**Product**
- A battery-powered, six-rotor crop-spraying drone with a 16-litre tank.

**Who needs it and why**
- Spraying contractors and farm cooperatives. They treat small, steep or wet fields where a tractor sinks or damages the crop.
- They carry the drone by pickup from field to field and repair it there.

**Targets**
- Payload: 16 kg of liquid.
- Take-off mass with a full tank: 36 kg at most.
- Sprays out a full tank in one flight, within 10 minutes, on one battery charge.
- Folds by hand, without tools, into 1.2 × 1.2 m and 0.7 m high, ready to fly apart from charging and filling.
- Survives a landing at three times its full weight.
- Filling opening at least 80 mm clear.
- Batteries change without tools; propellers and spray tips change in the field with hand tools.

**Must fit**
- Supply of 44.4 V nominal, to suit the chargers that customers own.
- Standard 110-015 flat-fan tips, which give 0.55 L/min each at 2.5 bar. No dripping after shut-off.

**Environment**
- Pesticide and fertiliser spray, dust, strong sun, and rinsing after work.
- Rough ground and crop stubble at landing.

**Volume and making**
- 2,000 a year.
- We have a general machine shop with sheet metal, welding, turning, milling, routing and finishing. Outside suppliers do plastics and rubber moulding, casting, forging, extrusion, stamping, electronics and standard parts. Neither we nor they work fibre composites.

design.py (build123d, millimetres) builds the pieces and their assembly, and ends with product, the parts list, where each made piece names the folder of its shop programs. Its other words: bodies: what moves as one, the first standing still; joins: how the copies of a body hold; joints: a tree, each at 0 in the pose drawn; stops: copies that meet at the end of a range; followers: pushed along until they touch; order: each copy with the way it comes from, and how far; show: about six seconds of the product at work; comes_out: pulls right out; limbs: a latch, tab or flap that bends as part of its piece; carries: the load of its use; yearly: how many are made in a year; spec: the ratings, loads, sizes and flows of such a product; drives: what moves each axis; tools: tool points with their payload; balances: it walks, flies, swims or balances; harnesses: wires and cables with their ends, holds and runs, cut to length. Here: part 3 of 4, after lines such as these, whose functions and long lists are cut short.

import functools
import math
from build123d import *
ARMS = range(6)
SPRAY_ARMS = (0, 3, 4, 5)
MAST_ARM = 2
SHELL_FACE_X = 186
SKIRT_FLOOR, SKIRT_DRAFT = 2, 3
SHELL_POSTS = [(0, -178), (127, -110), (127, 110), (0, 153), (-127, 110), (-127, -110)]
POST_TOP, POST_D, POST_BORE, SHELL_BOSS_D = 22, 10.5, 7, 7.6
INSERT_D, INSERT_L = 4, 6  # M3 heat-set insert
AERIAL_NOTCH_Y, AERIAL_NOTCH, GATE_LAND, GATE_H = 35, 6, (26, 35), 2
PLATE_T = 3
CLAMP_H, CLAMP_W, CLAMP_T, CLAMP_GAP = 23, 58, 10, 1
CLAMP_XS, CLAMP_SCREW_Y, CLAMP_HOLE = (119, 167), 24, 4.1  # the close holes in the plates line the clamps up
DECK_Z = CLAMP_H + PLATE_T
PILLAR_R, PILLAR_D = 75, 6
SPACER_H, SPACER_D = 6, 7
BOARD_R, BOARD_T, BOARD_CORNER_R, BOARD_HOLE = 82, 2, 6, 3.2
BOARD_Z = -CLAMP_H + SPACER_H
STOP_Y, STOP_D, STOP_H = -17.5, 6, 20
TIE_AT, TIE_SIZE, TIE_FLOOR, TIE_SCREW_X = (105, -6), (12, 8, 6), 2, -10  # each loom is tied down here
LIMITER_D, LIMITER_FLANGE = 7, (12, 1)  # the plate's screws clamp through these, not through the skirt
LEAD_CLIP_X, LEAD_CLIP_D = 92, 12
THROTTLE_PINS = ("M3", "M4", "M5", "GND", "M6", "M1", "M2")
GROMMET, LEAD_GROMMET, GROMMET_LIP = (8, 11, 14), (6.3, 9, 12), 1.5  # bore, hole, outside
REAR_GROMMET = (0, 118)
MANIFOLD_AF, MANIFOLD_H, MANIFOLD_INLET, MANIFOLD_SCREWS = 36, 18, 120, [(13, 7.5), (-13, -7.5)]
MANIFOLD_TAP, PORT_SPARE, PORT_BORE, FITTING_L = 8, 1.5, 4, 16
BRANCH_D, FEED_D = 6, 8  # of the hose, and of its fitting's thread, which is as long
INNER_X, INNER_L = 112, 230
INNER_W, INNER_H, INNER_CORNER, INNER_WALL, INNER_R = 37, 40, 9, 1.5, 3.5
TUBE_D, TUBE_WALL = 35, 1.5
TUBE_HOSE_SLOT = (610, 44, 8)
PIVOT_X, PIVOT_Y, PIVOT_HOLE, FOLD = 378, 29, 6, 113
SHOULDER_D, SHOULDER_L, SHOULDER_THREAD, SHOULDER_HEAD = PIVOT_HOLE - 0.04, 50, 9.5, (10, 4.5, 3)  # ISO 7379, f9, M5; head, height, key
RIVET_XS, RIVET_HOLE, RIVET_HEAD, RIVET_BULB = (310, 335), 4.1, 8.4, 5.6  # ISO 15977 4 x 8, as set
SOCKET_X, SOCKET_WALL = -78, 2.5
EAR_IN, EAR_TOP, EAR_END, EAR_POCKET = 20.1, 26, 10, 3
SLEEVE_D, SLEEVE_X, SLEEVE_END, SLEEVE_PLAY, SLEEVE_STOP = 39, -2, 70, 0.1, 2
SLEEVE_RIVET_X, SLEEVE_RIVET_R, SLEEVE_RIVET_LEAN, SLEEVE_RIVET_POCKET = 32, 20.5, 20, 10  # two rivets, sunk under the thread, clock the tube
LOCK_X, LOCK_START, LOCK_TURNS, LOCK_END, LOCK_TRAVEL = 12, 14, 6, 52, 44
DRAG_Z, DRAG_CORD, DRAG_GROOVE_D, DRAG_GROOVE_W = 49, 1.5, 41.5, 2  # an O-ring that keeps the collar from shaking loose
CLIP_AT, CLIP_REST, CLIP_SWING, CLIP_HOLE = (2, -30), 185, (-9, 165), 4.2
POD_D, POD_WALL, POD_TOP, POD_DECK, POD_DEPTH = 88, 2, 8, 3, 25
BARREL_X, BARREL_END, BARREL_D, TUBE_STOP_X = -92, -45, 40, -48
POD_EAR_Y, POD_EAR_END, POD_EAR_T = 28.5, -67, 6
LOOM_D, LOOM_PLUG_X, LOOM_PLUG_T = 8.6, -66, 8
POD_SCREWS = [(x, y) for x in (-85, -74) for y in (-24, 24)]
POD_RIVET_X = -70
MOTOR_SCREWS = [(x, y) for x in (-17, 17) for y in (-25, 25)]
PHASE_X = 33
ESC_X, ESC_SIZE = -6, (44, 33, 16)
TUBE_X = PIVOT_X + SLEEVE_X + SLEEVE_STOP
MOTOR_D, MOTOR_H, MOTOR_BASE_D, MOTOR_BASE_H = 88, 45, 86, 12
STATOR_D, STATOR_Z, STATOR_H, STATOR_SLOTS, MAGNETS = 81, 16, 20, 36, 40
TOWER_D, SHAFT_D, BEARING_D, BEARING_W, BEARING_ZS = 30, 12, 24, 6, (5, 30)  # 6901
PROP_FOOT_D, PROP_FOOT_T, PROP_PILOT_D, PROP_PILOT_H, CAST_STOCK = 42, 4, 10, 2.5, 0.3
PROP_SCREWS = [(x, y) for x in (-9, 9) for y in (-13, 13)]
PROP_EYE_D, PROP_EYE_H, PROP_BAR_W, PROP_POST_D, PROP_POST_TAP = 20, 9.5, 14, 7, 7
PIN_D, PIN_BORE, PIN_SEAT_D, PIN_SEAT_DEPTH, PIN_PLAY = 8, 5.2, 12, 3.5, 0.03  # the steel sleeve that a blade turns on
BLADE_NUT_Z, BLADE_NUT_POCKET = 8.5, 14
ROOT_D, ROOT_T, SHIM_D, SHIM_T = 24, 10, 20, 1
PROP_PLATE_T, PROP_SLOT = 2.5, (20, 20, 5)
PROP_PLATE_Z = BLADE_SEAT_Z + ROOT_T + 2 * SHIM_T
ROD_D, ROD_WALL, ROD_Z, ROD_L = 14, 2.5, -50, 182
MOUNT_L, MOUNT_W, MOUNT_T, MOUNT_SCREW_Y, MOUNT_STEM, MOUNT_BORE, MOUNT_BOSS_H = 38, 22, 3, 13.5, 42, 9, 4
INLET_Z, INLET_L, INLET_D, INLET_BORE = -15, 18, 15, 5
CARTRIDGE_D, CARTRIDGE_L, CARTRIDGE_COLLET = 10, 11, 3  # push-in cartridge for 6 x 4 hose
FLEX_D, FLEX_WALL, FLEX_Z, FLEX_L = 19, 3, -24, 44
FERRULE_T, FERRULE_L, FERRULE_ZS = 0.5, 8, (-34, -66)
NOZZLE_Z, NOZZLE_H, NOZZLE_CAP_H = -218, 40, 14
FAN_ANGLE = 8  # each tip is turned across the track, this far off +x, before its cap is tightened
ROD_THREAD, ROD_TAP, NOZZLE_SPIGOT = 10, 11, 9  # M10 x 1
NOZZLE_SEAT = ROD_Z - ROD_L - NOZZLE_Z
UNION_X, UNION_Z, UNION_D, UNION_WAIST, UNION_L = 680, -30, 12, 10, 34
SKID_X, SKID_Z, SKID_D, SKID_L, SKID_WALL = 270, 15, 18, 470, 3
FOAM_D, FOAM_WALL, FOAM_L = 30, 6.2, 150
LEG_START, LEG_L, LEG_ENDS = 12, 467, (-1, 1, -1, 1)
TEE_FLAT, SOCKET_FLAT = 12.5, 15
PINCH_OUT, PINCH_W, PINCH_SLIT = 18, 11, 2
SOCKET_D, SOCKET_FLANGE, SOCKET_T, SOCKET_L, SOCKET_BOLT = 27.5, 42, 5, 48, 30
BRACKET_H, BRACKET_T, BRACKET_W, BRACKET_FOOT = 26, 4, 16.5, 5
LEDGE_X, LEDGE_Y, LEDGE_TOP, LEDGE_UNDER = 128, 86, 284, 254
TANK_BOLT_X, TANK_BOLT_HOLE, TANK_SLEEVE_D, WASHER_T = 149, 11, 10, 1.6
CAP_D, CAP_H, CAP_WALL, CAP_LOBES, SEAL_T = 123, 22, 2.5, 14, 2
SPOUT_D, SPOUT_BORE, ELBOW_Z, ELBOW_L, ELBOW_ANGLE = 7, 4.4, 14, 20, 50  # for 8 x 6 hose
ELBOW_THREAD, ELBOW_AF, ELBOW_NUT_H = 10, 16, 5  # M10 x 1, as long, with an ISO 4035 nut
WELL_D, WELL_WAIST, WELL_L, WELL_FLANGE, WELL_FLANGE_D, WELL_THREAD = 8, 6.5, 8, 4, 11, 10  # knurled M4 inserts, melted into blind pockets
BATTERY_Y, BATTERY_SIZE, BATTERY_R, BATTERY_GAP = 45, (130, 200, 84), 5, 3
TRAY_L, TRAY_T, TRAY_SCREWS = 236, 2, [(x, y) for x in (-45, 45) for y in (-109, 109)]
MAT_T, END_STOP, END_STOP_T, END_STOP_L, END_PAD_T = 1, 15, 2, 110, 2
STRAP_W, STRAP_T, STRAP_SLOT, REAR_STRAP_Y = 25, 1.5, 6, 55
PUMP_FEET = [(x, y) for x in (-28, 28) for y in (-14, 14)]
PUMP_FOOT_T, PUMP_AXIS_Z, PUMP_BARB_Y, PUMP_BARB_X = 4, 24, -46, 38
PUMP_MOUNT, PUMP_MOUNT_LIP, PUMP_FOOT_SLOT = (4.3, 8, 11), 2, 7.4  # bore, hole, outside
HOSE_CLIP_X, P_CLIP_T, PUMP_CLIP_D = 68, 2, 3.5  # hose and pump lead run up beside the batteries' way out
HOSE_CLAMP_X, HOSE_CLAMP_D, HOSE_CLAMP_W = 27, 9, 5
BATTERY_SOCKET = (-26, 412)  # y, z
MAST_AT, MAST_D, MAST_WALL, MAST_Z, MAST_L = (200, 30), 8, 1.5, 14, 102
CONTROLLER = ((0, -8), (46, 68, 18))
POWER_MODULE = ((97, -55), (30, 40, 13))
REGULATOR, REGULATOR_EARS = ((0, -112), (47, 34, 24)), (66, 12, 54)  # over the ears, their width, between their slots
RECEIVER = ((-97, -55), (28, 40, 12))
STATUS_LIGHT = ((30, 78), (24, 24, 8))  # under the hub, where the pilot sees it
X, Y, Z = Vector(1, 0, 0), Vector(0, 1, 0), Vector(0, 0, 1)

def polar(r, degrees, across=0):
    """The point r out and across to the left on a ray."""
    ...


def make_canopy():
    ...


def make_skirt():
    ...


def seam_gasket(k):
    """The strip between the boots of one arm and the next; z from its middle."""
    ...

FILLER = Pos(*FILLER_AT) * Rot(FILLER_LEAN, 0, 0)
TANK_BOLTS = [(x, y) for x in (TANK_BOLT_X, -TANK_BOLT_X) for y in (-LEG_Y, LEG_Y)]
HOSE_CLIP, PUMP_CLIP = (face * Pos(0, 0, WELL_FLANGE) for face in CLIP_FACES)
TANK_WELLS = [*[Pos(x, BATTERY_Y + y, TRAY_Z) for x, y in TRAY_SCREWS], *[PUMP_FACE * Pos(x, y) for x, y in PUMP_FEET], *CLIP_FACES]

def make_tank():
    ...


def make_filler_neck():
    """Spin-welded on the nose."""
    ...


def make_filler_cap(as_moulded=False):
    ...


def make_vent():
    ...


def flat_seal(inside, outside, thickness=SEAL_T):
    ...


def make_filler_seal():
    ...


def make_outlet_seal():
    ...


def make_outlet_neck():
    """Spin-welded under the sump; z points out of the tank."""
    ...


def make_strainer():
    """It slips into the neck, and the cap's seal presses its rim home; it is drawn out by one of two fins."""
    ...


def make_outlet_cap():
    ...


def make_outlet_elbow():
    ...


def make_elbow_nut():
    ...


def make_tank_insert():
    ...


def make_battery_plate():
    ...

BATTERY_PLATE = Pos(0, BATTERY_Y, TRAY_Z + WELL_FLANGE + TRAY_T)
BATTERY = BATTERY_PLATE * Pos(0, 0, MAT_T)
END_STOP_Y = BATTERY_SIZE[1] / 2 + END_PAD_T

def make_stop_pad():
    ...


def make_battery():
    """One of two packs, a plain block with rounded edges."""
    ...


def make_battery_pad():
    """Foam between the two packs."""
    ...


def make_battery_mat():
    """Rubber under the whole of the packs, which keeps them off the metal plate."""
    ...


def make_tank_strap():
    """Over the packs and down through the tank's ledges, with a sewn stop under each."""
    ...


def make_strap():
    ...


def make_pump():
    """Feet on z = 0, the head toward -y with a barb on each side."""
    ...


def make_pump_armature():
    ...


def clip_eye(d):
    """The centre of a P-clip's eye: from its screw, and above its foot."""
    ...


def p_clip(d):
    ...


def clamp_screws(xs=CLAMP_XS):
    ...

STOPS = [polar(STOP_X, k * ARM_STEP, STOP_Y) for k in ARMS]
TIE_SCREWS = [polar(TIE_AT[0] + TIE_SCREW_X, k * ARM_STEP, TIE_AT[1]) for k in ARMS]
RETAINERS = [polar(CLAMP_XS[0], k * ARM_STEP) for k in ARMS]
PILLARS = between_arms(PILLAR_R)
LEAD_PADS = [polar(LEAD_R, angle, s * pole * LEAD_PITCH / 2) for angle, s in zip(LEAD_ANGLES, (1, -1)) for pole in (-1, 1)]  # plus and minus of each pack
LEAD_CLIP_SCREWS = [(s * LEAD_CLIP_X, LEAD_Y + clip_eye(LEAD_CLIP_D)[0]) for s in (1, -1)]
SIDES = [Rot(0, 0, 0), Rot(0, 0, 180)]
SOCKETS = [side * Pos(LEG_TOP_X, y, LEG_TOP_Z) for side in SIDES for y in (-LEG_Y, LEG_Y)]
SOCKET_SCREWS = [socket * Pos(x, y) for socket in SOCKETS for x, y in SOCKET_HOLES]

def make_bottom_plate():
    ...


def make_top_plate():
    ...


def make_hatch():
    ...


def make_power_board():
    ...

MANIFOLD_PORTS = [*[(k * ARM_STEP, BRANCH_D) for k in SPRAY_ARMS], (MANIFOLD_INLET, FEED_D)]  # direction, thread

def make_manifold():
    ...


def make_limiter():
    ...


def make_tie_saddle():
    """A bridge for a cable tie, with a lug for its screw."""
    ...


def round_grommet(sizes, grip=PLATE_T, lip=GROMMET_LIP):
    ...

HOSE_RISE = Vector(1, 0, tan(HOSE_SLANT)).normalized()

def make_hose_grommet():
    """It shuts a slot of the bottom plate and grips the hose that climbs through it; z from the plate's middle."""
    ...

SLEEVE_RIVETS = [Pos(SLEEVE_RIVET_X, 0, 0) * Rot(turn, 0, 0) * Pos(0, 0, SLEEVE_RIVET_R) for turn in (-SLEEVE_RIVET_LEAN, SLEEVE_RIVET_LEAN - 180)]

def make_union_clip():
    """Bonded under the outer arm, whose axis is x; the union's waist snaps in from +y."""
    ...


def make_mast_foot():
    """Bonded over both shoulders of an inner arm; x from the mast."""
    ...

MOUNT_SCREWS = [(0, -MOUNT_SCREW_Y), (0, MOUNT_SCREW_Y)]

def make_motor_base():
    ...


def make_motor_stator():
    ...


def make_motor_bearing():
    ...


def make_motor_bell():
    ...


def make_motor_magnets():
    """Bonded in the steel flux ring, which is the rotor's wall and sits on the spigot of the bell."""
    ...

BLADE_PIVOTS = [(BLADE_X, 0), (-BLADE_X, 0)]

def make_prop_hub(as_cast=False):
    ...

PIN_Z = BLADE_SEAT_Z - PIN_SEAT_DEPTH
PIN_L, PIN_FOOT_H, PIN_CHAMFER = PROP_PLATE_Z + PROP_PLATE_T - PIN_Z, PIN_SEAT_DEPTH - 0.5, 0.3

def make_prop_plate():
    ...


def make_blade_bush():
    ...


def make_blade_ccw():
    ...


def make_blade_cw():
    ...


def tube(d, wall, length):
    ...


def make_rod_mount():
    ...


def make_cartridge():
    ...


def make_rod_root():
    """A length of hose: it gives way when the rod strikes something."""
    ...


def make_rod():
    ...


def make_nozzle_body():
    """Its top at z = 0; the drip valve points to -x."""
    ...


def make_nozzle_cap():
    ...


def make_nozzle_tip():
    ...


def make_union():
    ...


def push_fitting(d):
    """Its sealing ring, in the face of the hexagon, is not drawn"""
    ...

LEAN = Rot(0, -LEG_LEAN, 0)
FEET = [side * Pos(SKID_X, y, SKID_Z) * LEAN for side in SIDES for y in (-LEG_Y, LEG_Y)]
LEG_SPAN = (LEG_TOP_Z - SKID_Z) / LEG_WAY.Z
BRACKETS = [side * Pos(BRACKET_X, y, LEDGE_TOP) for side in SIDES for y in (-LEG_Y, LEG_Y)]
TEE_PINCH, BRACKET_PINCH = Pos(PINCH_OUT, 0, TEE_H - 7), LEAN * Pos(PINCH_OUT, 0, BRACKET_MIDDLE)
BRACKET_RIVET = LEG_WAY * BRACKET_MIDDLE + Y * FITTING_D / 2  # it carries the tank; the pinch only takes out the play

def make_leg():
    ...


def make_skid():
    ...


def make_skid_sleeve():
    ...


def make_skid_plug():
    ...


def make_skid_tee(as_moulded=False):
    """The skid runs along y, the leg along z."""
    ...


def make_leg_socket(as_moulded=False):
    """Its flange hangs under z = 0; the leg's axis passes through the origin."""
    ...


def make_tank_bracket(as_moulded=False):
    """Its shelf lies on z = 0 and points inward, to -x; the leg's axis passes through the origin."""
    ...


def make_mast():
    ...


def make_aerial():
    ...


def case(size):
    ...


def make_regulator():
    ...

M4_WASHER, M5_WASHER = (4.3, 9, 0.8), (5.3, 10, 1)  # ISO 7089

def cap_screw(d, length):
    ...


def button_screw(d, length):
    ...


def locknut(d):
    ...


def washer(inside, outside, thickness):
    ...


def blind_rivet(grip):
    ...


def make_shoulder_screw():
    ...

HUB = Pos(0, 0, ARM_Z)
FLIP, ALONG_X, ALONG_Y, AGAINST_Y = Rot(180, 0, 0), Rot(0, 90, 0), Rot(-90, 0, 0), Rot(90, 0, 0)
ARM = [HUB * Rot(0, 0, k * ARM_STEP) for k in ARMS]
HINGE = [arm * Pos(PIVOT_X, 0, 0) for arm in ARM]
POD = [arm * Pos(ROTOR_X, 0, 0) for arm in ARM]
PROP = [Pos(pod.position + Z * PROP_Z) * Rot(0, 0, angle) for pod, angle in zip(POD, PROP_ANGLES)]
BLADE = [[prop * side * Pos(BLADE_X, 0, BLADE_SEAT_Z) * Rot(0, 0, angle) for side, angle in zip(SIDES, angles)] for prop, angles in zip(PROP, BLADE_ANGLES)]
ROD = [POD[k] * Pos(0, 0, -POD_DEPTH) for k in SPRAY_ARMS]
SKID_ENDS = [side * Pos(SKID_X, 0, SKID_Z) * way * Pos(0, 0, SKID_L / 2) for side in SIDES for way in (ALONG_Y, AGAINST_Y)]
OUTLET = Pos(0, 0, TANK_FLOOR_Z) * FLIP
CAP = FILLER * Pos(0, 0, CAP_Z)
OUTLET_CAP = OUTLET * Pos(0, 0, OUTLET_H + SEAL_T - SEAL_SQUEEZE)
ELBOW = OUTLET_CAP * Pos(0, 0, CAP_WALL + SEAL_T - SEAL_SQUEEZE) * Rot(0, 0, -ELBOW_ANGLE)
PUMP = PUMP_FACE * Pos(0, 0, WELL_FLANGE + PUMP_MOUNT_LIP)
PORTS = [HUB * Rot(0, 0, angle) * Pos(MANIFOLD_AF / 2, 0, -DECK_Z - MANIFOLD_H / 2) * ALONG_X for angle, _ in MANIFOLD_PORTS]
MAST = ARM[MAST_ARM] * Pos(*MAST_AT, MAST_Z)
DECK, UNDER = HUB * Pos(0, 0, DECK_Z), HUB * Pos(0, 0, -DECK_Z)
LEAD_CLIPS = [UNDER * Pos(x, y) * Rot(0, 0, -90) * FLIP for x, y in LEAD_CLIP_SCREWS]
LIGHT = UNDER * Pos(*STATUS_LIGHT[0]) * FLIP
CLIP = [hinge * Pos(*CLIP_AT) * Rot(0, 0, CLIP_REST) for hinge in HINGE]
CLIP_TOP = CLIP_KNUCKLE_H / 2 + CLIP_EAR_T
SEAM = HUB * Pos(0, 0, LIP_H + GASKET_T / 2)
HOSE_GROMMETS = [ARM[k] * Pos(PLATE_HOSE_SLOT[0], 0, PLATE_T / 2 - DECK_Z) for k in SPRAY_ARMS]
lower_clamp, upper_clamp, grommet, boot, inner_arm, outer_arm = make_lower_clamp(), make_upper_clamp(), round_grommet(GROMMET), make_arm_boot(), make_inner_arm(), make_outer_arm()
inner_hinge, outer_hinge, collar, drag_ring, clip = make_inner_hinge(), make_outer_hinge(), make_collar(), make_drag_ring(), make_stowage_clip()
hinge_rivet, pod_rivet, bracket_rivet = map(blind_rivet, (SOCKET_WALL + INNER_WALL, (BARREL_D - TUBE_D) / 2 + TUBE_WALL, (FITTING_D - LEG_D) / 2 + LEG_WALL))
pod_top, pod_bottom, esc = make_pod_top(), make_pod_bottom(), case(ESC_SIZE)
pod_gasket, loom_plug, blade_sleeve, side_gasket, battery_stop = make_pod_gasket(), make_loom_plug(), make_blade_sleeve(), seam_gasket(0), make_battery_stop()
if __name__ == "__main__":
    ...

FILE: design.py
    lead_grommet, hose_grommet, pump_mount = round_grommet(LEAD_GROMMET), make_hose_grommet(), round_grommet(PUMP_MOUNT, PUMP_FOOT_T, PUMP_MOUNT_LIP)
    sleeve_rivet, saddle, blade_bush = blind_rivet(SLEEVE_RIVET_R - TUBE_D / 2 + TUBE_WALL), make_tie_saddle(), make_blade_bush()
    base, stator, bearing, bell, magnets = make_motor_base(), make_motor_stator(), make_motor_bearing(), make_motor_bell(), make_motor_magnets()
    prop_hub, prop_plate, blade_ccw, blade_cw = make_prop_hub(), make_prop_plate(), make_blade_ccw(), make_blade_cw()
    rod_mount, rod_root, rod, union, union_clip = make_rod_mount(), make_rod_root(), make_rod(), make_union(), make_union_clip()
    nozzle_body, nozzle_cap, nozzle_tip, cartridge, fitting = make_nozzle_body(), make_nozzle_cap(), make_nozzle_tip(), make_cartridge(), push_fitting(BRANCH_D)
    leg, skid, sleeve, skid_plug, tee, socket, bracket = make_leg(), make_skid(), make_skid_sleeve(), make_skid_plug(), make_skid_tee(), make_leg_socket(), make_tank_bracket()
    tank_insert, battery, ferrule = make_tank_insert(), make_battery(), tube(FLEX_D + FERRULE_T, FERRULE_T, FERRULE_L)
    stop, pillar, spacer = tube(STOP_D, 1.5, STOP_H), tube(PILLAR_D, 1.5, CLAMP_H - BOARD_Z - BOARD_T), tube(SPACER_D, 1.9, SPACER_H)
    insert, limiter, shoulder_screw, lead_clip = tube(INSERT_D, 0.5, -INSERT_L), make_limiter(), make_shoulder_screw(), p_clip(LEAD_CLIP_D)
    stop_pad = make_stop_pad()
    hose_clamp = washer(SPOUT_D - 0.6, HOSE_CLAMP_D, HOSE_CLAMP_W)  # drawn as one with the end of the hose under it
    assembly = Compound(children=[
        UNDER * make_bottom_plate(),  # Bottom plate-1
        HUB * Pos(0, 0, CLAMP_H) * make_top_plate(),  # Top plate-1
        HUB * Pos(0, 0, CLAMP_H) * make_hatch(),  # Hatch-1
        HUB * make_canopy(),  # Canopy-1
        HUB * make_skirt(),  # Skirt-1
        SEAM * seam_gasket(4),  # Front gasket-1
        SEAM * seam_gasket(1),  # Rear gasket-1
        *[SEAM * side * Rot(turn, 0, 0) * side_gasket for side in SIDES for turn in (0, 180)],  # Side gasket
        *[HUB * Pos(x, y, POST_TOP) * FLIP * insert for x, y in SHELL_POSTS],  # Canopy insert
        *[HUB * Pos(x, y, POST_TOP - SKIRT_FLOOR) * FLIP * cap_screw(3, 8) for x, y in SHELL_POSTS],  # Canopy screw
        *[arm * Pos(x, 0, 0) * FLIP * lower_clamp for arm in ARM for x in CLAMP_XS],  # Lower clamp
        *[arm * Pos(x, 0, 0) * upper_clamp for arm in ARM for x in CLAMP_XS],  # Upper clamp
        *[DECK * Pos(x, y) * button_screw(4, 35) for x, y in clamp_screws()],  # Clamp screw
        *[UNDER * Pos(x, y) * FLIP * button_screw(4, 10) for x, y in clamp_screws(CLAMP_XS[:1])],  # Plate screw
        *[UNDER * Pos(x, y) * FLIP * limiter for x, y in clamp_screws(CLAMP_XS[1:])],  # Skirt sleeve
        *[UNDER * Pos(x, y, -SKIRT_FLOOR - LIMITER_FLANGE[1]) * FLIP * button_screw(4, 14) for x, y in clamp_screws(CLAMP_XS[1:])],  # Skirt screw
        *[DECK * Pos(x, y) * button_screw(3, 10) for x, y in RETAINERS],  # Retaining screw
        *[HUB * Pos(x, y, -CLAMP_H) * stop for x, y in STOPS],  # Depth stop
        *[UNDER * Pos(x, y) * FLIP * button_screw(3, 10) for x, y in STOPS],  # Stop screw
        *[arm * Pos(*TIE_AT, -CLAMP_H) * saddle for arm in ARM],  # Tie saddle
        *[HUB * Pos(x, y, TIE_FLOOR - CLAMP_H) * button_screw(3, 10) for x, y in TIE_SCREWS],  # Saddle screw
        *[UNDER * Pos(x, y) * FLIP * locknut(3) for x, y in TIE_SCREWS],  # Saddle nut
        *[HUB * Pos(x, y, -CLAMP_H) * spacer for x, y in PILLARS],  # Board spacer
        HUB * Pos(0, 0, BOARD_Z) * make_power_board(),  # Power board-1
        *[HUB * Pos(x, y, BOARD_Z + BOARD_T) * pillar for x, y in PILLARS],  # Hatch pillar
        *[UNDER * Pos(x, y) * FLIP * button_screw(3, 20) for x, y in PILLARS],  # Board screw
        *[DECK * Pos(x, y) * button_screw(3, 10) for x, y in PILLARS],  # Hatch screw
        *[UNDER * Pos(x, y) * lead_grommet for x, y in LEAD_PADS],  # Lead grommet
        *[place * hose_grommet for place in HOSE_GROMMETS],  # Hose grommet
        *[HUB * Pos(*REAR_GROMMET, z) * grommet for z in (-DECK_Z, CLAMP_H)],  # Grommet
        *[place * lead_clip for place in LEAD_CLIPS],  # Lead clip
        *[UNDER * Pos(x, y, PLATE_T) * button_screw(4, 12) for x, y in LEAD_CLIP_SCREWS],  # Lead clip screw
        *[place * Pos(0, 0, P_CLIP_T) * locknut(4) for place in LEAD_CLIPS],  # Lead clip nut
        *[arm * Pos(SHELL_FACE_X, 0, 0) * boot for arm in ARM],  # Arm boot
        *[arm * Pos(INNER_X, 0, 0) * inner_arm for arm in ARM],  # Inner arm
        *[hinge * inner_hinge for hinge in HINGE],  # Inner hinge
        *[arm * Rot(turn, 0, 0) * Pos(x, 0, INNER_H / 2 + SOCKET_WALL) * hinge_rivet for arm in ARM for turn in (0, 180) for x in RIVET_XS],  # Hinge rivet
        *[hinge * outer_hinge for hinge in HINGE],  # Outer hinge
        *[hinge * place * sleeve_rivet for hinge in HINGE for place in SLEEVE_RIVETS],  # Sleeve rivet
        *[hinge * Pos(0, PIVOT_Y, EAR_TOP) * shoulder_screw for hinge in HINGE],  # Pivot screw
        *[hinge * Pos(0, PIVOT_Y, -EAR_TOP) * FLIP * locknut(5) for hinge in HINGE],  # Pivot nut
        *[hinge * Pos(LOCK_X, 0, 0) * ALONG_X * collar for hinge in HINGE],  # Lock collar

        *[hinge * Pos(LOCK_X + DRAG_Z, 0, 0) * ALONG_X * drag_ring for hinge in HINGE],  # Drag ring
        *[place * clip for place in CLIP],  # Stowage clip
        *[hinge * Pos(*CLIP_AT, CLIP_TOP) * cap_screw(4, 40) for hinge in HINGE],  # Clip screw
        *[hinge * Pos(*CLIP_AT, -CLIP_TOP) * FLIP * locknut(4) for hinge in HINGE],  # Clip nut
        *[arm * Pos(TUBE_X, 0, 0) * outer_arm for arm in ARM],  # Outer arm
        *[pod * pod_top for pod in POD],  # Pod top
        *[pod * pod_bottom for pod in POD],  # Pod bottom
        *[pod * pod_gasket for pod in POD],  # Pod gasket
        *[pod * Pos(LOOM_PLUG_X, 0, 0) * ALONG_X * loom_plug for pod in POD],  # Loom plug
        *[pod * Pos(PHASE_X, 0, POD_TOP) * grommet for pod in POD],  # Phase grommet
        *[pod * Pos(POD_RIVET_X, 0, BARREL_D / 2) * pod_rivet for pod in POD],  # Pod rivet
        *[pod * Pos(x, y, POD_EAR_T) * cap_screw(3, 12) for pod in POD for x, y in POD_SCREWS],  # Pod screw
        *[pod * Pos(x, y, 0) * FLIP * cap_screw(4, 16) for pod in POD for x, y in MOTOR_SCREWS[:2]],  # Inner motor screw
        *[pod * Pos(x, y, -POD_WALL) * FLIP * cap_screw(4, 20) for pod in POD for x, y in MOTOR_SCREWS[2:]],  # Outer motor screw
        *[pod * Pos(ESC_X, 0, POD_TOP - POD_DECK) * FLIP * esc for pod in POD],  # Speed controller
        *[pod * Pos(0, 0, POD_TOP) * base for pod in POD],  # Motor base
        *[pod * Pos(0, 0, POD_TOP) * stator for pod in POD],  # Motor stator
        *[pod * Pos(0, 0, POD_TOP + z) * bearing for pod in POD for z in BEARING_ZS],  # Motor bearing
        *[prop * Pos(0, 0, -MOTOR_H) * bell for prop in PROP],  # Motor bell
        *[prop * Pos(0, 0, -MOTOR_H) * magnets for prop in PROP],  # Motor magnets
        *[prop * prop_hub for prop in PROP],  # Propeller hub
        *[prop * Pos(x, y, PROP_FOOT_T) * cap_screw(3, 10) for prop in PROP for x, y in PROP_SCREWS],  # Hub screw
        *[seat * Pos(0, 0, SHIM_T + ROOT_T / 2) * blade_ccw for pair in BLADE[0::2] for seat in pair],  # Blade CCW
        *[seat * Pos(0, 0, SHIM_T + ROOT_T / 2) * blade_cw for pair in BLADE[1::2] for seat in pair],  # Blade CW
        *[seat * Pos(0, 0, SHIM_T + ROOT_T / 2) * blade_bush for pair in BLADE for seat in pair],  # Blade bush
        *[seat * washer(PIN_D + 0.2, SHIM_D, SHIM_T) for pair in BLADE for seat in pair],  # Blade washer
        *[seat * Pos(0, 0, SHIM_T + ROOT_T) * washer(PIN_D + 0.4, SHIM_D, SHIM_T) for pair in BLADE for seat in pair],  # Blade spring
        *[prop * Pos(0, 0, PROP_PLATE_Z) * prop_plate for prop in PROP],  # Propeller plate
        *[prop * Pos(x, y, PIN_Z) * blade_sleeve for prop in PROP for x, y in BLADE_PIVOTS],  # Blade sleeve
        *[prop * Pos(x, y, z) * washer(*M5_WASHER) for prop in PROP for z in (PIN_Z + PIN_L, BLADE_NUT_Z - M5_WASHER[2]) for x, y in BLADE_PIVOTS],  # Bolt shim
        *[prop * Pos(x, y, PIN_Z + PIN_L + M5_WASHER[2]) * cap_screw(5, 30) for prop in PROP for x, y in BLADE_PIVOTS],  # Blade bolt
        *[prop * Pos(x, y, BLADE_NUT_Z - M5_WASHER[2]) * FLIP * locknut(5) for prop in PROP for x, y in BLADE_PIVOTS],  # Blade nut
        *[prop * Pos(0, 0, PROP_PLATE_Z + PROP_PLATE_T) * button_screw(3, 8) for prop in PROP],  # Centre screw
        *[place * rod_mount for place in ROD],  # Rod mount
        *[place * Pos(-INLET_L, 0, INLET_Z) * ALONG_X * FLIP * cartridge for place in ROD],  # Hose cartridge
        *[place * Pos(x, y, -MOUNT_T) * FLIP * cap_screw(3, 8) for place in ROD for x, y in MOUNT_SCREWS],  # Mount screw
        *[place * Pos(0, 0, FLEX_Z - FLEX_L) * rod_root for place in ROD],  # Rod root
        *[place * Pos(0, 0, z) * ferrule for place in ROD for z in FERRULE_ZS],  # Root ferrule
        *[place * Pos(0, 0, ROD_Z - ROD_L) * rod for place in ROD],  # Spray rod
        *[place * Pos(0, 0, NOZZLE_Z) * nozzle_body for place in ROD],  # Nozzle body
        *[place * Pos(0, 0, NOZZLE_Z - NOZZLE_H) * nozzle_cap for place in ROD],  # Nozzle cap
        *[Pos(place.position + Z * (NOZZLE_Z - NOZZLE_H)) * Rot(0, 0, FAN_ANGLE) * nozzle_tip for place in ROD],  # Nozzle tip
        *[ARM[k] * Pos(UNION_X, 0, 0) * union_clip for k in SPRAY_ARMS],  # Union clip
        *[ARM[k] * Pos(UNION_X, 0, UNION_Z) * ALONG_X * union for k in SPRAY_ARMS],  # Hose union
        UNDER * make_manifold(),  # Manifold-1
        *[HUB * Pos(x, y, -CLAMP_H) * button_screw(3, 10) for x, y in MANIFOLD_SCREWS],  # Manifold screw
        *[port * fitting for port in PORTS[:-1]],  # Branch fitting
        PORTS[-1] * push_fitting(FEED_D),  # Feed fitting-1
        *[place * socket for place in SOCKETS],  # Leg socket
        *[place * Pos(0, 0, PLATE_T) * button_screw(4, 16) for place in SOCKET_SCREWS],  # Socket screw
        *[place * Pos(0, 0, -SOCKET_T) * FLIP * washer(*M4_WASHER) for place in SOCKET_SCREWS],  # Socket washer
        *[place * Pos(0, 0, -SOCKET_T - M4_WASHER[2]) * FLIP * locknut(4) for place in SOCKET_SCREWS],  # Socket nut
        *[foot * Pos(0, 0, LEG_START) * leg for foot in FEET],  # Leg
        *[foot * Pos(0, s * SOCKET_FLAT, LEG_SPAN - SOCKET_BOLT) * Rot(-90 * s, 0, 0) * cap_screw(3, 35) for foot, s in zip(FEET, LEG_ENDS)],  # Leg screw
        *[foot * Pos(0, -s * SOCKET_FLAT, LEG_SPAN - SOCKET_BOLT) * Rot(90 * s, 0, 0) * locknut(3) for foot, s in zip(FEET, LEG_ENDS)],  # Leg nut
        *[foot * tee for foot in FEET],  # Skid tee
        *[foot * TEE_PINCH * AGAINST_Y * Pos(0, 0, PINCH_W / 2) * cap_screw(3, 16) for foot in FEET],  # Tee screw
        *[foot * TEE_PINCH * ALONG_Y * Pos(0, 0, PINCH_W / 2) * locknut(3) for foot in FEET],  # Tee nut
        *[foot * ALONG_X * Pos(0, 0, TEE_FLAT) * cap_screw(3, 30) for foot in FEET],  # Skid screw
        *[foot * ALONG_X * FLIP * Pos(0, 0, TEE_FLAT) * locknut(3) for foot in FEET],  # Skid nut
        *[side * Pos(SKID_X, 0, SKID_Z) * LEAN * skid for side in SIDES],  # Skid
        *[end * Pos(0, 0, -FOAM_L) * sleeve for end in SKID_ENDS],  # Skid sleeve
        *[end * skid_plug for end in SKID_ENDS],  # Skid plug
        *[place * bracket for place in BRACKETS],  # Tank bracket
        *[place * Pos(BRACKET_RIVET) * ALONG_Y * bracket_rivet for place in BRACKETS],  # Bracket rivet
        *[place * BRACKET_PINCH * AGAINST_Y * Pos(0, 0, PINCH_W / 2) * cap_screw(3, 16) for place in BRACKETS],  # Bracket screw
        *[place * BRACKET_PINCH * ALONG_Y * Pos(0, 0, PINCH_W / 2) * locknut(3) for place in BRACKETS],  # Bracket nut
        Location() * make_tank(),  # Tank-1
        *[Pos(x, y, LEDGE_UNDER - WASHER_T) * FLIP * cap_screw(6, 45) for x, y in TANK_BOLTS],  # Tank screw
        *[Pos(x, y, LEDGE_UNDER) * FLIP * washer(6.4, 18, WASHER_T) for x, y in TANK_BOLTS],  # Tank washer
        *[Pos(x, y, LEDGE_UNDER) * washer(6.4, TANK_SLEEVE_D, LEDGE_TOP - LEDGE_UNDER) for x, y in TANK_BOLTS],  # Tank sleeve
        *[Pos(x, y, LEDGE_TOP + BRACKET_T) * locknut(6) for x, y in TANK_BOLTS],  # Tank nut
        *[place * tank_insert for place in TANK_WELLS],  # Tank insert
        FILLER * make_filler_neck(),  # Filler neck-1
        CAP * make_filler_cap(),  # Filler cap-1
        CAP * FLIP * make_filler_seal(),  # Filler seal-1
        CAP * make_vent(),  # Vent-1
        OUTLET * make_outlet_neck(),  # Outlet neck-1
        OUTLET * make_strainer(),  # Strainer-1
        OUTLET_CAP * make_outlet_cap(),  # Outlet cap-1
        OUTLET_CAP * FLIP * make_outlet_seal(),  # Outlet seal-1
        ELBOW * make_outlet_elbow(),  # Outlet elbow-1
        OUTLET_CAP * Pos(0, 0, CAP_WALL) * flat_seal(ELBOW_THREAD, ELBOW_AF),  # Elbow seal-1
        OUTLET_CAP * FLIP * make_elbow_nut(),  # Elbow nut-1
        PUMP * make_pump(),  # Pump-1
        PUMP * make_pump_armature(),  # Pump armature-1
        *[PUMP * Pos(x, y) * pump_mount for x, y in PUMP_FEET],  # Pump mount
        *[PUMP * Pos(x, y, PUMP_FOOT_T + PUMP_MOUNT_LIP) * button_screw(4, 16) for x, y in PUMP_FEET],  # Pump screw
        *[PUMP * Pos(0, PUMP_BARB_Y, PUMP_AXIS_Z) * side * Pos(HOSE_CLAMP_X, 0) * ALONG_X * hose_clamp for side in SIDES],  # Hose clamp
        HOSE_CLIP * p_clip(FEED_D),  # Hose clip-1
        PUMP_CLIP * p_clip(PUMP_CLIP_D),  # Pump lead clip-1
        *[place * Pos(0, 0, P_CLIP_T) * button_screw(4, 10) for place in (HOSE_CLIP, PUMP_CLIP)],  # Tank clip screw
        BATTERY_PLATE * Pos(0, 0, -TRAY_T) * make_battery_plate(),  # Battery plate-1
        BATTERY_PLATE * make_battery_mat(),  # Battery mat-1
        *[BATTERY_PLATE * side * Pos(0, END_STOP_Y) * battery_stop for side in SIDES],  # Battery stop
        *[BATTERY_PLATE * side * Pos(0, END_STOP_Y) * stop_pad for side in SIDES],  # Stop pad
        *[BATTERY_PLATE * Pos(x, y, END_STOP_T) * button_screw(4, 12) for x, y in TRAY_SCREWS],  # Battery plate screw
        *[BATTERY * Pos(s * (BATTERY_SIZE[0] + BATTERY_GAP) / 4, 0) * battery for s in (1, -1)],  # Battery
        BATTERY * Pos(-BATTERY_GAP / 2, 0, BATTERY_SIZE[2] / 2) * ALONG_X * make_battery_pad(),  # Battery pad-1
        BATTERY * Pos(0, REAR_STRAP_Y) * make_strap(),  # Battery strap-1
        Location() * make_tank_strap(),  # Tank strap-1
        DECK * Pos(*CONTROLLER[0]) * case(CONTROLLER[1]),  # Flight controller-1
        DECK * Pos(*POWER_MODULE[0]) * case(POWER_MODULE[1]),  # Power module-1
        DECK * Pos(*REGULATOR[0]) * make_regulator(),  # Pump regulator-1
        DECK * Pos(*RECEIVER[0]) * case(RECEIVER[1]),  # Receiver-1
        LIGHT * case(STATUS_LIGHT[1]),  # Status light-1
        ARM[MAST_ARM] * Pos(MAST_AT[0], 0, 0) * make_mast_foot(),  # Mast foot-1
        MAST * make_mast(),  # Mast-1
        MAST * Pos(0, 0, MAST_L) * make_aerial(),  # Aerial-1
    ])


# ---------------------------------------------------------------- Wiring and hoses
#   Board J14, fused 2 A > power module > +5V, 1 A > flight controller > receiver, status light, satellite receiver and compass on the mast (CAN).
#   Board J15, fused 3 A > pump regulator > +12V, 3.8 A > pump.
# Throttles: flight controller > board J13 > J7-J12 (latched) > arm looms. Regulator lead: pump command, and the empty-tank signal, which the regulator takes from the pump's current.
# Liquid: tank > strainer > elbow > pump > manifold > arm hoses > unions > rods > drip valves > four tips, 0.55 L/min each at 2.5 bar.
# The hub is shut against spray by the seam's gaskets, the arm boots and a close grommet round each lead and hose; the power board is coated.
# Silicone fills the grommets that several wires share and covers the phase joints; it is not drawn

def spot(place, x=0, y=0, z=0):
    return [round(v, 3) for v in (place * Pos(x, y, z)).position]


def way(place, direction):
    return [round(v, 6) for v in (place * Pos(direction)).position - place.position]


def end(copy, by, place, at, out, row=None, **more):
    return {"on": copy, "by": by, "at": spot(place, *at), "out": way(place, out), **({"row": way(place, row)} if row else {}), **more}


def in_clip(place, d):
    x, z = clip_eye(d)
    return spot(place, x, 0, z)


def on_board(ref, **more):
    return {"board": "Power board-1", "ref": ref, **more}


def on_case(copy, by, layout, out, aside=0, **more):
    """A socket or lead in the side of a unit on the deck."""
    (x, y), (w, d, h) = layout
    row = Z.cross(out)
    return end(copy, by, DECK, Vector(x + out.X * w / 2, y + out.Y * d / 2, h / 2) + row * aside, out, row, **more)


def pair(plus, size, amps):
    return [["GND", "a.1", "b.1", f"{size} black", amps], [plus, "a.2", "b.2", f"{size} red", amps]]


def signals(*cores):
    return [[net, f"a.{k + 1}", f"b.{k + 1}", f"AWG26 {colour}", amps] for k, (net, colour, amps) in enumerate(cores)]


def taped(copy, x, y, z, degrees):
    return {"by": "tape", "on": copy, "at": spot(DECK, x, y, z), "along": way(Rot(0, 0, degrees), X)}


def lead(name, after, a, b, length, points, wires, cover=None):
    run = ["a", length, *[spot(DECK, *p) for p in points], "b"]
    return {"name": name, "after": after, "ends": {"a": a, "b": b}, "runs": [{"via": run, "cover": cover} if cover else run], "wires": wires}


def hose(name, after, a, b, d, via, **holds):
    return {"name": name, "after": after, "ends": {"a": a, "b": b}, "holds": holds, "runs": [["a", *via, "b"]],
            "cables": [{"kind": f"clear PU hose {d}x{d - 2}", "d": d, "from": "a", "to": "b"}]}


def arm_loom(k):
    arm, n = ARM[k], k + 1
    return {"name": f"Arm loom {n}", "after": f"@arm {n}",
            "ends": {"a": on_board(f"J{n}", fitted_in_place=True), "s": on_board(f"J{n + 6}", fitted_in_place=True),
                     "b": end(f"Speed controller-{n}", "lead", POD[k], (ESC_X - ESC_SIZE[0] / 2, 0, -5), -X, Y, pitch=4.7)},
            "holds": {"y": {"tie": f"Tie saddle-{n}", "at": spot(arm, *TIE_AT, TIE_SIZE[2] + LOOM_D / 2 - CLAMP_H), "along": way(arm, X)},
                      "p": {"by": f"Loom plug-{n}", "at": spot(POD[k], LOOM_PLUG_X + LOOM_PLUG_T / 2), "along": way(arm, X)}},
            "runs": [["a", LOOM_L[0], "y"], ["s", LOOM_L[1], "y"], {"via": ["y", LOOM_L[2], *[spot(arm, *p) for p in LOOM_WAY], "p"], "cover": "braid"}, ["p", LOOM_L[3], "b"]],
            "wires": [*pair(f"VARM{n}", "AWG12 silicone", 15), ["GND", "s.1", "b.3", "AWG26 black", 0.01], [f"M{n}", "s.2", "b.4", "AWG26 white", 0.01]]}


def phase_leads(k):
    n = k + 1
    return {"name": f"Phase leads {n}", "after": f"Speed controller-{n}",
            "ends": {"a": end(f"Motor stator-{n}", "lead", POD[k], (PHASE_X, 0, POD_TOP + STATOR_Z - 3), -Z, Y, pitch=4),
                     "b": end(f"Speed controller-{n}", "solder", POD[k], (ESC_X + ESC_SIZE[0] / 2, 0, -7), X, Y, pitch=4)},
            "runs": [["a", PHASE_L, spot(POD[k], PHASE_X, 0, POD_TOP), "b"]],
            "wires": [[f"{phase}{n}", f"a.{i + 1}", f"b.{i + 1}", f"AWG14 silicone {colour}", 21] for i, (phase, colour) in enumerate(zip("UVW", ("blue", "yellow", "orange")))]}


def arm_hoses(i, k):
    arm, union = ARM[k], f"Hose union-{i + 1}"
    return [hose(f"Arm hose {k + 1}", f"@arm {k + 1}", end(f"Branch fitting-{i + 1}", "fitting", PORTS[i], (0, 0, FITTING_L), Z),
                 end(union, "fitting", arm, (UNION_X - UNION_L / 2, 0, UNION_Z), -X), 6, [ARM_HOSE_L[0], "g", ARM_HOSE_L[1], *[spot(arm, *p) for p in HOSE_WAY]],
                 g={"by": f"Hose grommet-{i + 1}", "at": spot(HOSE_GROMMETS[i]), "along": way(arm, HOSE_RISE)}),
            hose(f"Nozzle hose {k + 1}", f"Nozzle body-{i + 1}", end(union, "fitting", arm, (UNION_X + UNION_L / 2, 0, UNION_Z), X),
                 end(f"Hose cartridge-{i + 1}", "fitting", ROD[i], (-INLET_L - CARTRIDGE_COLLET, 0, INLET_Z), -X), 6, [NOZZLE_HOSE_L])]


def battery_lead(i, s):
    """It hangs in a loop between the legs."""
    def at(x, y, z):
        return [s * x, y, z]
    return {"name": f"Battery lead {i + 1}", "after": "Hatch pillar-6",
            "ends": {"p": on_board(f"J{16 + 2 * i}", out=[0, 0, -1]), "m": on_board(f"J{17 + 2 * i}", out=[0, 0, -1]),
                     "b": end(f"Battery-{i + 1}", "AS150", Location(), at(BATTERY_SIZE[0] / 2, *BATTERY_SOCKET), X * s, Z, after="Tank strap-1")},
            "holds": {"c": {"by": f"Lead clip-{i + 1}", "after": f"Lead clip-{i + 1}", "at": in_clip(LEAD_CLIPS[i], LEAD_CLIP_D), "along": [s, 0, 0]}},
            "runs": [["p", 67, spot(UNDER, *LEAD_PADS[2 * i], -3), "c"], ["m", 74, spot(UNDER, *LEAD_PADS[2 * i + 1], -3), "c"],
                     {"via": ["c", 246, at(122, 25, 466), at(140, 28, 420), at(147, 22, 375), at(149, -2, 358), at(146, -25, 378), at(128, -26, 409), "b"], "dressed": True}],
            "wires": [["GND", "m.1", "b.1", "AWG8 silicone black", 45], ["VBAT", "p.1", "b.2", "AWG8 silicone red", 45]]}


LOOM_L, PHASE_L, ARM_HOSE_L, NOZZLE_HOSE_L = (22, 42, 690, 36), 38, (115, 558), 100
LOOM_WAY = [(200, 0, 6), (PIVOT_X - 10, 0, 5), (PIVOT_X + 30, 0, 5), (600, 0, 5)]
HOSE_WAY = [(185, 0, -9), (PIVOT_X - 10, 0, -6), (PIVOT_X + 30, 0, -6), (560, 0, -7), (TUBE_HOSE_SLOT[0], 0, -16.5)]
PUMP_LEAD_R = 135
FC, LAST_UNIT = "Flight controller-1", "Status light-1"
HARNESSES = [
    *[harness for k in ARMS for harness in (arm_loom(k), phase_leads(k))],
    *[harness for i, k in enumerate(SPRAY_ARMS) for harness in arm_hoses(i, k)],
    battery_lead(0, 1), battery_lead(1, -1),
    lead("Throttle lead", LAST_UNIT, on_board("J13"), on_case(FC, "JST GH 7", CONTROLLER, Y), 58, [(0, 45, -2)],
         signals(*[(net, "black" if net == "GND" else "white", 0.01) for net in THROTTLE_PINS])),
    lead("Power module feed", LAST_UNIT, on_board("J14"), on_case("Power module-1", "lead", POWER_MODULE, -X, 5), 85, [(38, -26, 0), (56, -50, 9)], pair("VPM", "AWG20 silicone", 0.3)),
    lead("Regulator feed", LAST_UNIT, on_board("J15"), on_case("Pump regulator-1", "lead", REGULATOR, Y, 8), 105, [(-37, -26, 0), (-28, -55, 12)], pair("VPUMP", "AWG20 silicone", 1.2)),
    lead("Controller supply", LAST_UNIT, on_case("Power module-1", "lead", POWER_MODULE, Y, 8), on_case(FC, "JST GH 4", CONTROLLER, X, 6), 85, [(65, -5, 7)],
         signals(("+5V", "red", 1), ("VSENSE", "yellow", 0.01), ("GND", "black", 1)), "sleeve"),
    lead("Receiver lead", LAST_UNIT, on_case("Receiver-1", "JST GH 3", RECEIVER, Y, -7), on_case(FC, "JST GH 3", CONTROLLER, -X, -6), 80, [(-65, -5, 7)],
         signals(("+5V", "red", 0.1), ("SBUS", "white", 0.01), ("GND", "black", 0.1)), "twisted"),
    {"name": "Status lead", "after": LAST_UNIT,
     "ends": {"a": end("Status light-1", "lead", LIGHT, (0, -STATUS_LIGHT[1][1] / 2, STATUS_LIGHT[1][2] / 2), -Y, X), "b": on_case(FC, "JST GH 5", CONTROLLER, X, 24, fitted_in_place=True)},
     "holds": {"t": taped("Top plate-1", 30, 91, 2, -50)},
     "runs": [{"via": ["a", 135, spot(UNDER, 20, 107, -10), spot(UNDER, 5, 114), spot(DECK, 5, 114), "t", 98, spot(DECK, 54, 42, 8), "b"], "cover": "sleeve"}],
     "wires": signals(("+5V", "red", 0.2), ("SDA", "green", 0.01), ("SCL", "blue", 0.01), ("GND", "black", 0.2))},
    lead("Regulator lead", LAST_UNIT, on_case("Pump regulator-1", "lead", REGULATOR, Y, -8), on_case(FC, "JST GH 6", CONTROLLER, -Y), 55, [(6, -70, 14)],
         signals(("PUMP", "white", 0.01), ("EMPTY", "yellow", 0.01), ("GND", "black", 0.01)), "twisted"),
    {"name": "Pump lead", "after": LAST_UNIT,  # it goes round the hatch
     "ends": {"a": on_case("Pump regulator-1", "lead", REGULATOR, X), "b": end("Pump-1", "JST VH 2", PUMP, (-10, 64, PUMP_AXIS_Z - 8), Y, X, after="Tank screw-4", fitted_in_place=True)},
     "holds": {**{f"t{k}": taped("Top plate-1", *polar(PUMP_LEAD_R, angle), 2, angle + 90) for k, angle in enumerate((-45, 0, 55))},
               "c": {"by": "Pump lead clip-1", "after": "Pump lead clip-1", "at": in_clip(PUMP_CLIP, PUMP_CLIP_D), "along": way(PUMP_CLIP, Y)}},
     "runs": [{"via": ["a", 80, "t0", 110, "t1", 135, "t2", 415, spot(DECK, 20, 120, 14), spot(DECK, *REAR_GROMMET), spot(UNDER, *REAR_GROMMET),
                       [55, 138, 462], [80, 165, 410], [80, 205, 348], "c", 105, [52, 252, 256], "b"], "cover": "twisted"}],
     "wires": pair("+12V", "AWG20 silicone", 3.8)},
    {"name": "Aerial lead", "after": "Aerial-1",
     "ends": {"a": end("Aerial-1", "lead", MAST, (0, 0, MAST_L), -Z, X, pitch=1), "b": on_case(FC, "JST GH 8", CONTROLLER, -X, -24, fitted_in_place=True)},
     "holds": {"t": taped("Top plate-1", -90, 60, 1.5, -30)},
     "runs": [{"via": ["a", 240, spot(MAST, 0, 0, -2), spot(ARM[MAST_ARM], SHELL_FACE_X, AERIAL_NOTCH_Y, -1.5), spot(ARM[MAST_ARM], 178, 37, 8), spot(ARM[MAST_ARM], 172, 38, 27),
                       spot(ARM[MAST_ARM], 145, 40, 28), "t", 85, "b"], "cover": "twisted"}],
     "wires": signals(("+5V", "red", 0.1), ("CAN_H", "yellow", 0.01), ("CAN_L", "green", 0.01), ("GND", "black", 0.1))},
    hose("Suction hose", "Pump screw-4", end("Outlet elbow-1", "fitting", ELBOW, (ELBOW_L, 0, ELBOW_Z), X), end("Pump-1", "fitting", PUMP, (-PUMP_BARB_X, PUMP_BARB_Y, PUMP_AXIS_Z), -X), 8, [200, [82, 105, 138]]),
    hose("Delivery hose", "Tank screw-4", end("Pump-1", "fitting", PUMP, (PUMP_BARB_X, PUMP_BARB_Y, PUMP_AXIS_Z), X), end("Feed fitting-1", "fitting", PORTS[-1], (0, 0, FITTING_L), Z), 8,
         [200, [-90, 195, 190], "c", 308, [-82, 185, 400], [-70, 120, 460]], c={"by": "Hose clip-1", "after": "Hose clip-1", "at": in_clip(HOSE_CLIP, FEED_D), "along": way(HOSE_CLIP, Y)}),
]

# ---------------------------------------------------------------- Product

def copies(name, k=0, count=1):
    """The k-th lot of count copies of a piece."""
    return [f"{name}-{k * count + i + 1}" for i in range(count)]


def one(name, k=0):
    return f"{name}-{k + 1}"


def blades(k):
    return copies("Blade CW" if k % 2 else "Blade CCW", k // 2, 2)


def bushed_blades(k):
    return zip(blades(k), copies("Blade bush", k, 2))


def put(names, come_from, travel=40, **more):
    return {"put": [names] if isinstance(names, str) else names, "from": come_from, "travel": travel, **more}


def group(name, first, *steps):
    return {"group": name, "steps": [{"put": [first]}, *steps]}


def thread(d, pitch, start, end, male=False):
    return {"male": male, "d": d, "pitch": pitch, "from": list(start), "to": list(end)}


def tapped(d, points, z0, z1):
    return [thread(d, {3: 0.5, 4: 0.7}[d], (x, y, z0), (x, y, z1)) for x, y in points]


def stud(d):
    return [thread(d, 1, (0, 0, 0), (0, 0, -d), True)]


def made(folder, material, finish, **more):
    return {"folder": folder, "material": material, "finish": finish, **more}


def unit(name, material, finish, grams, **more):
    return {"bought": name, "material": material, "finish": finish, "grams": grams, **more}


def standard(name, finish="stainless steel"):
    return {"bought": name, "finish": finish}


FRAME_ALLOY = "aluminium 6061-T6"
NYLON = "PA6-GF30"
BLACK, RED, ANODISED, PAINTED, FOAM = "#1c1c1e plastic", "#d8261f plastic", "black anodised", "black paint", "#303032 foam"
MOTOR = "brushless outrunner motor 8120, 100 rpm/V, 44.4 V, 80 A peak, N42SH magnets, on two sealed 6901 bearings"
NOZZLE = "spray nozzle with sealing ring, drip valve, strainer, and a screw cap that clamps its 110-015 flat-fan tip at any angle"
PUMP_UNIT = "diaphragm pump with motor and pressure switch, 12 V 45 W, 3.5 L/min, 4.8 bar"  # its valves and diaphragm are drawn as a plain bore
CENTRE, UP, DOWN = [(0, 0)], [0, 0, 1], [0, 0, -1]

PIECES = {
    "Bottom plate": made("bottom_plate", FRAME_ALLOY, ANODISED),
    "Top plate": made("top_plate", FRAME_ALLOY, ANODISED),
    "Hatch": made("hatch", FRAME_ALLOY, ANODISED),
    "Battery plate": made("battery_plate", FRAME_ALLOY, ANODISED),
    "Canopy": made("canopy", "ASA", RED),
    "Skirt": made("skirt", "ASA", RED),
    "Arm boot": made("arm_boot", "rubber EPDM", "black rubber"),
    "Lower clamp": made("lower_clamp", "aluminium 6061-T6", ANODISED, threads=tapped(4, [(0, -CLAMP_SCREW_Y), (0, CLAMP_SCREW_Y)], CLAMP_H, CLAMP_GAP)),
    "Upper clamp": made("upper_clamp", "aluminium 6061-T6", ANODISED, threads=tapped(3, CENTRE, CLAMP_H, INNER_H / 2)),
    "Power board": made("power_board", "FR4", "black"),
    "Inner arm": made("inner_arm", "aluminium 6061-T6", ANODISED),
    "Outer arm": made("outer_arm", FRAME_ALLOY, ANODISED),
    "Inner hinge": made("inner_hinge", "aluminium A380", PAINTED),
    "Outer hinge": made("outer_hinge", "aluminium A380", PAINTED),
    "Lock collar": made("collar", NYLON, BLACK),
    "Stowage clip": made("stowage_clip", "PA6", BLACK),
    "Pod top": made("pod_top", "aluminium A380", PAINTED),
    "Pod bottom": made("pod_bottom", "aluminium A380", PAINTED, threads=tapped(3, POD_SCREWS, 0, -POD_EAR_T) + tapped(3, MOUNT_SCREWS, -POD_DEPTH, POD_WALL + MOUNT_BOSS_H - POD_DEPTH)),
    "Pod gasket": made("pod_gasket", "foam", FOAM),
    "Loom plug": made("loom_plug", "rubber EPDM", "black rubber"),
    "Hose grommet": made("hose_grommet", "rubber EPDM", "black rubber"),
    "Blade sleeve": made("blade_sleeve", "stainless steel 303", "stainless steel"),
    "Propeller hub": made("prop_hub", "aluminium A380", PAINTED, threads=tapped(3, CENTRE, PROP_PLATE_Z, PROP_PLATE_Z - PROP_POST_TAP)),
    "Propeller plate": made("prop_plate", "aluminium 6061-T6", "dark grey anodised"),
    "Blade CCW": made("blade_ccw", NYLON, "#5a5b5c plastic"),
    "Blade CW": made("blade_cw", NYLON, "#5a5b5c plastic"),
    "Rod mount": made("rod_mount", "acetal (POM)", BLACK),
    "Rod root": made("rod_root", "silicone", "black rubber"),  # braid-reinforced hose for 7 bar
    "Spray rod": made("rod", "aluminium 6061-T6", ANODISED, threads=[thread(ROD_THREAD, 1, (0, 0, 0), (0, 0, ROD_TAP))]),
    "Union clip": made("union_clip", "ASA", BLACK),
    "Manifold": made("manifold", "aluminium 6061-T6", ANODISED, threads=tapped(3, MANIFOLD_SCREWS, 0, -MANIFOLD_TAP) + [
        thread(d, 1, (*polar(MANIFOLD_AF / 2, angle), -MANIFOLD_H / 2), (*polar(MANIFOLD_AF / 2 - d - PORT_SPARE, angle), -MANIFOLD_H / 2)) for angle, d in MANIFOLD_PORTS]),
    "Leg socket": made("leg_socket", NYLON, BLACK),
    "Leg": made("leg", "aluminium 6061-T6", ANODISED),
    "Skid": made("skid", "aluminium 6061-T6", ANODISED),
    "Skid tee": made("skid_tee", NYLON, BLACK),
    "Skid sleeve": made("skid_sleeve", "foam", FOAM),
    "Skid plug": made("skid_plug", "rubber EPDM", "black rubber"),

    "Tank bracket": made("tank_bracket", NYLON, BLACK),
    "Tank": made("tank", "HDPE", "#eeeae0 plastic"),
    "Filler neck": made("filler_neck", "HDPE", "#eeeae0 plastic"),
    "Filler cap": made("filler_cap", "PP", "#20262c plastic"),
    "Filler seal": made("filler_seal", "foam", FOAM),  # closed-cell EPDM
    "Outlet neck": made("outlet_neck", "HDPE", "#eeeae0 plastic"),
    "Outlet cap": made("outlet_cap", "PP", BLACK),
    "Outlet seal": made("outlet_seal", "silicone", "white rubber"),
    "Battery pad": made("battery_pad", "foam", FOAM),
    "Battery mat": made("battery_mat", "rubber EPDM", "black rubber"),
    "Battery stop": made("battery_stop", "aluminium 6063-T6", ANODISED),
    "Mast foot": made("mast_foot", NYLON, BLACK),
    "Mast": made("mast", FRAME_ALLOY, ANODISED),
    "Motor base": unit(MOTOR, "aluminium", ANODISED, 90, threads=tapped(4, MOTOR_SCREWS, 0, MOTOR_BASE_H - 1)),
    "Motor stator": unit(MOTOR, "electrical steel M270-35A", "copper", 340),
    "Motor bearing": unit(MOTOR, "steel", "stainless steel", 10),
    "Motor bell": unit(MOTOR, "aluminium", ANODISED, 100, threads=tapped(3, PROP_SCREWS, MOTOR_H, MOTOR_H - 7.5)),
    "Motor magnets": unit(MOTOR, "steel", PAINTED, 145, inside="nickel"),
    "Speed controller": unit("field-oriented speed controller, potted, 12S 52 V 80 A", "resin", BLACK, 65),
    "Nozzle body": unit(NOZZLE, "PP", BLACK, 22, threads=[thread(ROD_THREAD, 1, (0, 0, NOZZLE_SEAT), (0, 0, NOZZLE_SEAT + NOZZLE_SPIGOT), True)]),
    "Nozzle cap": unit(NOZZLE, "PP", "#12a068 plastic", 5),
    "Nozzle tip": unit(NOZZLE, "acetal", "#12a068 plastic", 2),
    "Root ferrule": unit("crimp hose ferrule 19 x 8", "aluminium", ANODISED, 0.7),
    "Hose union": unit("push-in straight union for 6 mm hose", "PBT", BLACK, 6),
    "Branch fitting": unit("push-in stud fitting M6 with sealing ring, for 6 mm hose", "PBT", BLACK, 5, threads=stud(BRANCH_D)),
    "Feed fitting": unit("push-in stud fitting M8x1 with sealing ring, for 8 mm hose", "PBT", BLACK, 8, threads=stud(FEED_D)),
    "Outlet elbow": unit("push-in bulkhead swivel elbow M10x1 for 8 mm hose", "PBT", BLACK, 9, threads=stud(ELBOW_THREAD)),
    "Elbow seal": unit("EPDM sealing washer 10 x 16 x 2", "rubber EPDM", "black rubber", 0.3),
    "Hose cartridge": unit("barbed push-in cartridge with O-ring, for 6 mm hose and a 10 mm seat in plastic", "acetal", BLACK, 1.5),
    "Hose clamp": unit("one-ear hose clamp 8.7 x 5, stainless", "stainless steel 304", "stainless steel", 0.7, set=True),
    "Pump": unit(PUMP_UNIT, "PP", BLACK, 230),
    "Pump armature": unit(PUMP_UNIT, "steel", "copper", 90),
    "Strainer": unit("basket strainer 20 mm, 50 mesh", "PP", "blue plastic", 3),
    "Vent": unit("push-in tank breather valve 6 mm", "rubber EPDM", "#20262c plastic", 1),
    "Hose clip": unit("nylon P-clip for 8 mm hose", "PA6", BLACK, 1),
    "Lead clip": unit("nylon P-clip 12 mm", "PA6", BLACK, 1),
    "Pump lead clip": unit("nylon P-clip 3.5 mm", "PA6", BLACK, 0.5),
    "Tie saddle": unit("nylon cable tie mount for an M3 screw", "PA6", BLACK, 0.5),
    "Tank insert": unit("blind knurled heat-set insert M4 with a 4 mm collar, stainless", "stainless steel 316", "stainless steel", 4.5, threads=tapped(4, CENTRE, WELL_FLANGE, WELL_FLANGE - WELL_THREAD)),
    "Pump mount": unit("anti-vibration grommet 8 x 4 with a flanged steel sleeve for M4", "rubber EPDM", "black rubber", 1.2),
    "Battery": unit("lithium polymer battery 12S 44.4 V 7 Ah 25C with 125 A fuse, protection board, thermistor and AS150 anti-spark socket", "PC", "#d2d3d4 plastic", 2100),
    "Battery strap": unit("hook-and-loop battery strap 25 x 500", "fabric", "black fabric", 14),
    "Tank strap": unit("hook-and-loop strap 25 x 600 with end stops", "fabric", "black fabric", 18),
    "Flight controller": unit("flight controller with gyros, accelerometers, barometer and CAN port, 5 V 3 W", "aluminium", "dark grey paint", 85),
    "Power module": unit("power module, 60 V to 5 V 3 A, with voltage sensing and fuse", "ABS", BLACK, 30),
    "Pump regulator": unit("pump regulator, potted, 15-60 V to 12 V 6 A, with dry-run signal", "ABS", BLACK, 72),
    "Receiver": unit("radio receiver 2.4 GHz, S.Bus, 5 V", "ABS", BLACK, 17),
    "Status light": unit("status light and buzzer module 5 V", "PC", "white plastic", 8),
    "Aerial": unit("satellite receiver with patch aerial and three-axis compass, 36 mm, CAN, 5 V", "ASA", "#3a3c3e plastic", 18),
    **dict.fromkeys(("Grommet", "Phase grommet"), unit("rubber grommet 8 x 11 x 3", "rubber EPDM", "black rubber", 0.5)),
    "Lead grommet": unit("rubber grommet 6 x 9 x 3", "rubber EPDM", "black rubber", 0.4),  # drawn as its wire stretches it
    "Stop pad": unit("self-adhesive closed-cell EPDM strip 15 x 2, 110 long", "foam", FOAM, 0.5),
    **{name: unit(f"self-adhesive closed-cell EPDM strip 1.5 x 1.5, {length} long", "foam", FOAM, 0.1) for name, length in (("Front gasket", 150), ("Rear gasket", 149), ("Side gasket", 152))},
    "Depth stop": unit("round aluminium spacer M3 x 20, tapped", "aluminium", ANODISED, 1.2, threads=tapped(3, CENTRE, 0, STOP_H)),
    "Hatch pillar": unit("round aluminium spacer M3 x 38, tapped", "aluminium", ANODISED, 2, threads=tapped(3, CENTRE, 0, CLAMP_H - BOARD_Z - BOARD_T)),
    "Board spacer": unit("nylon spacer 3.2 x 7 x 6", "PA6", "white plastic", 0.2),
    "Blade bush": unit("bronze bush ISO 4379 8 x 12 x 10", "phosphor bronze", "bronze", 5.5),
    "Blade washer": unit("nylon shim washer 8.2 x 20 x 1", "PA6", BLACK, 0.3),
    # Pressed to half its height it bears on the blade with 90 N; it is drawn as the space that it then fills
    "Blade spring": unit("curved spring washer 8.4 x 20 x 0.4, 2 high when free", "steel", "blackened steel", 0.9),
    "Pivot screw": unit("shoulder screw ISO 7379 6 x 50, M5, stainless", "stainless steel 304", "stainless steel", 15, threads=[thread(5, 0.8, (0, 0, -SHOULDER_L), (0, 0, -SHOULDER_L - SHOULDER_THREAD), True)]),
    "Skirt sleeve": unit("flanged compression limiter 4.3 x 7 x 2", "aluminium", "aluminium", 0.4),
    "Tank sleeve": unit("round aluminium spacer 6.4 x 10 x 30", "aluminium", "aluminium", 3.8),
    "Tank washer": unit("large washer ISO 7093 M6, stainless", "stainless steel 304", "stainless steel", 2.8),
    **dict.fromkeys(("Hinge rivet", "Sleeve rivet", "Pod rivet", "Bracket rivet"), unit("blind rivet ISO 15977 4 x 8", "aluminium", "dark grey anodised", 0.6, set=True)),
    "Drag ring": standard(f"ORING {SLEEVE_D}x{DRAG_CORD}", "black rubber"),
    "Bolt shim": standard("ISO7089 M5"),
    "Socket washer": standard("ISO7089 M4"),
    "Elbow nut": standard("ISO4035 M10x1"),
    "Canopy insert": standard("INSERT M3x6", "brass"),
    # Every screw that has no locknut goes in with a dry locking patch on its thread, which the names leave out
    **dict.fromkeys(("Canopy screw", "Mount screw"), standard("ISO4762 M3x8")),
    "Hub screw": standard("ISO4762 M3x10"),
    "Pod screw": standard("ISO4762 M3x12"),
    **dict.fromkeys(("Tee screw", "Bracket screw"), standard("ISO4762 M3x16")),
    "Skid screw": standard("ISO4762 M3x30"),
    "Leg screw": standard("ISO4762 M3x35"),
    "Inner motor screw": standard("ISO4762 M4x16"),
    "Outer motor screw": standard("ISO4762 M4x20"),
    "Clip screw": standard("ISO4762 M4x40"),
    "Blade bolt": standard("ISO4762 M5x30", "blackened steel"),  # class 12.9, tightened to 5 N m
    "Tank screw": standard("ISO4762 M6x45"),
    "Centre screw": standard("ISO7380 M3x8"),
    **dict.fromkeys(("Retaining screw", "Stop screw", "Saddle screw", "Hatch screw", "Manifold screw"), standard("ISO7380 M3x10")),
    "Board screw": standard("ISO7380 M3x20"),
    **dict.fromkeys(("Plate screw", "Tank clip screw"), standard("ISO7380 M4x10")),
    **dict.fromkeys(("Lead clip screw", "Battery plate screw"), standard("ISO7380 M4x12")),
    "Skirt screw": standard("ISO7380 M4x14"),
    **dict.fromkeys(("Pump screw", "Socket screw"), standard("ISO7380 M4x16")),
    "Clamp screw": standard("ISO7380 M4x35"),
    **dict.fromkeys(("Leg nut", "Tee nut", "Skid nut", "Bracket nut", "Saddle nut"), standard("ISO10511 M3")),
    **dict.fromkeys(("Clip nut", "Socket nut", "Lead clip nut"), standard("ISO10511 M4")),
    **dict.fromkeys(("Pivot nut", "Blade nut"), standard("ISO7040 M5")),
    "Tank nut": standard("ISO7040 M6"),
}
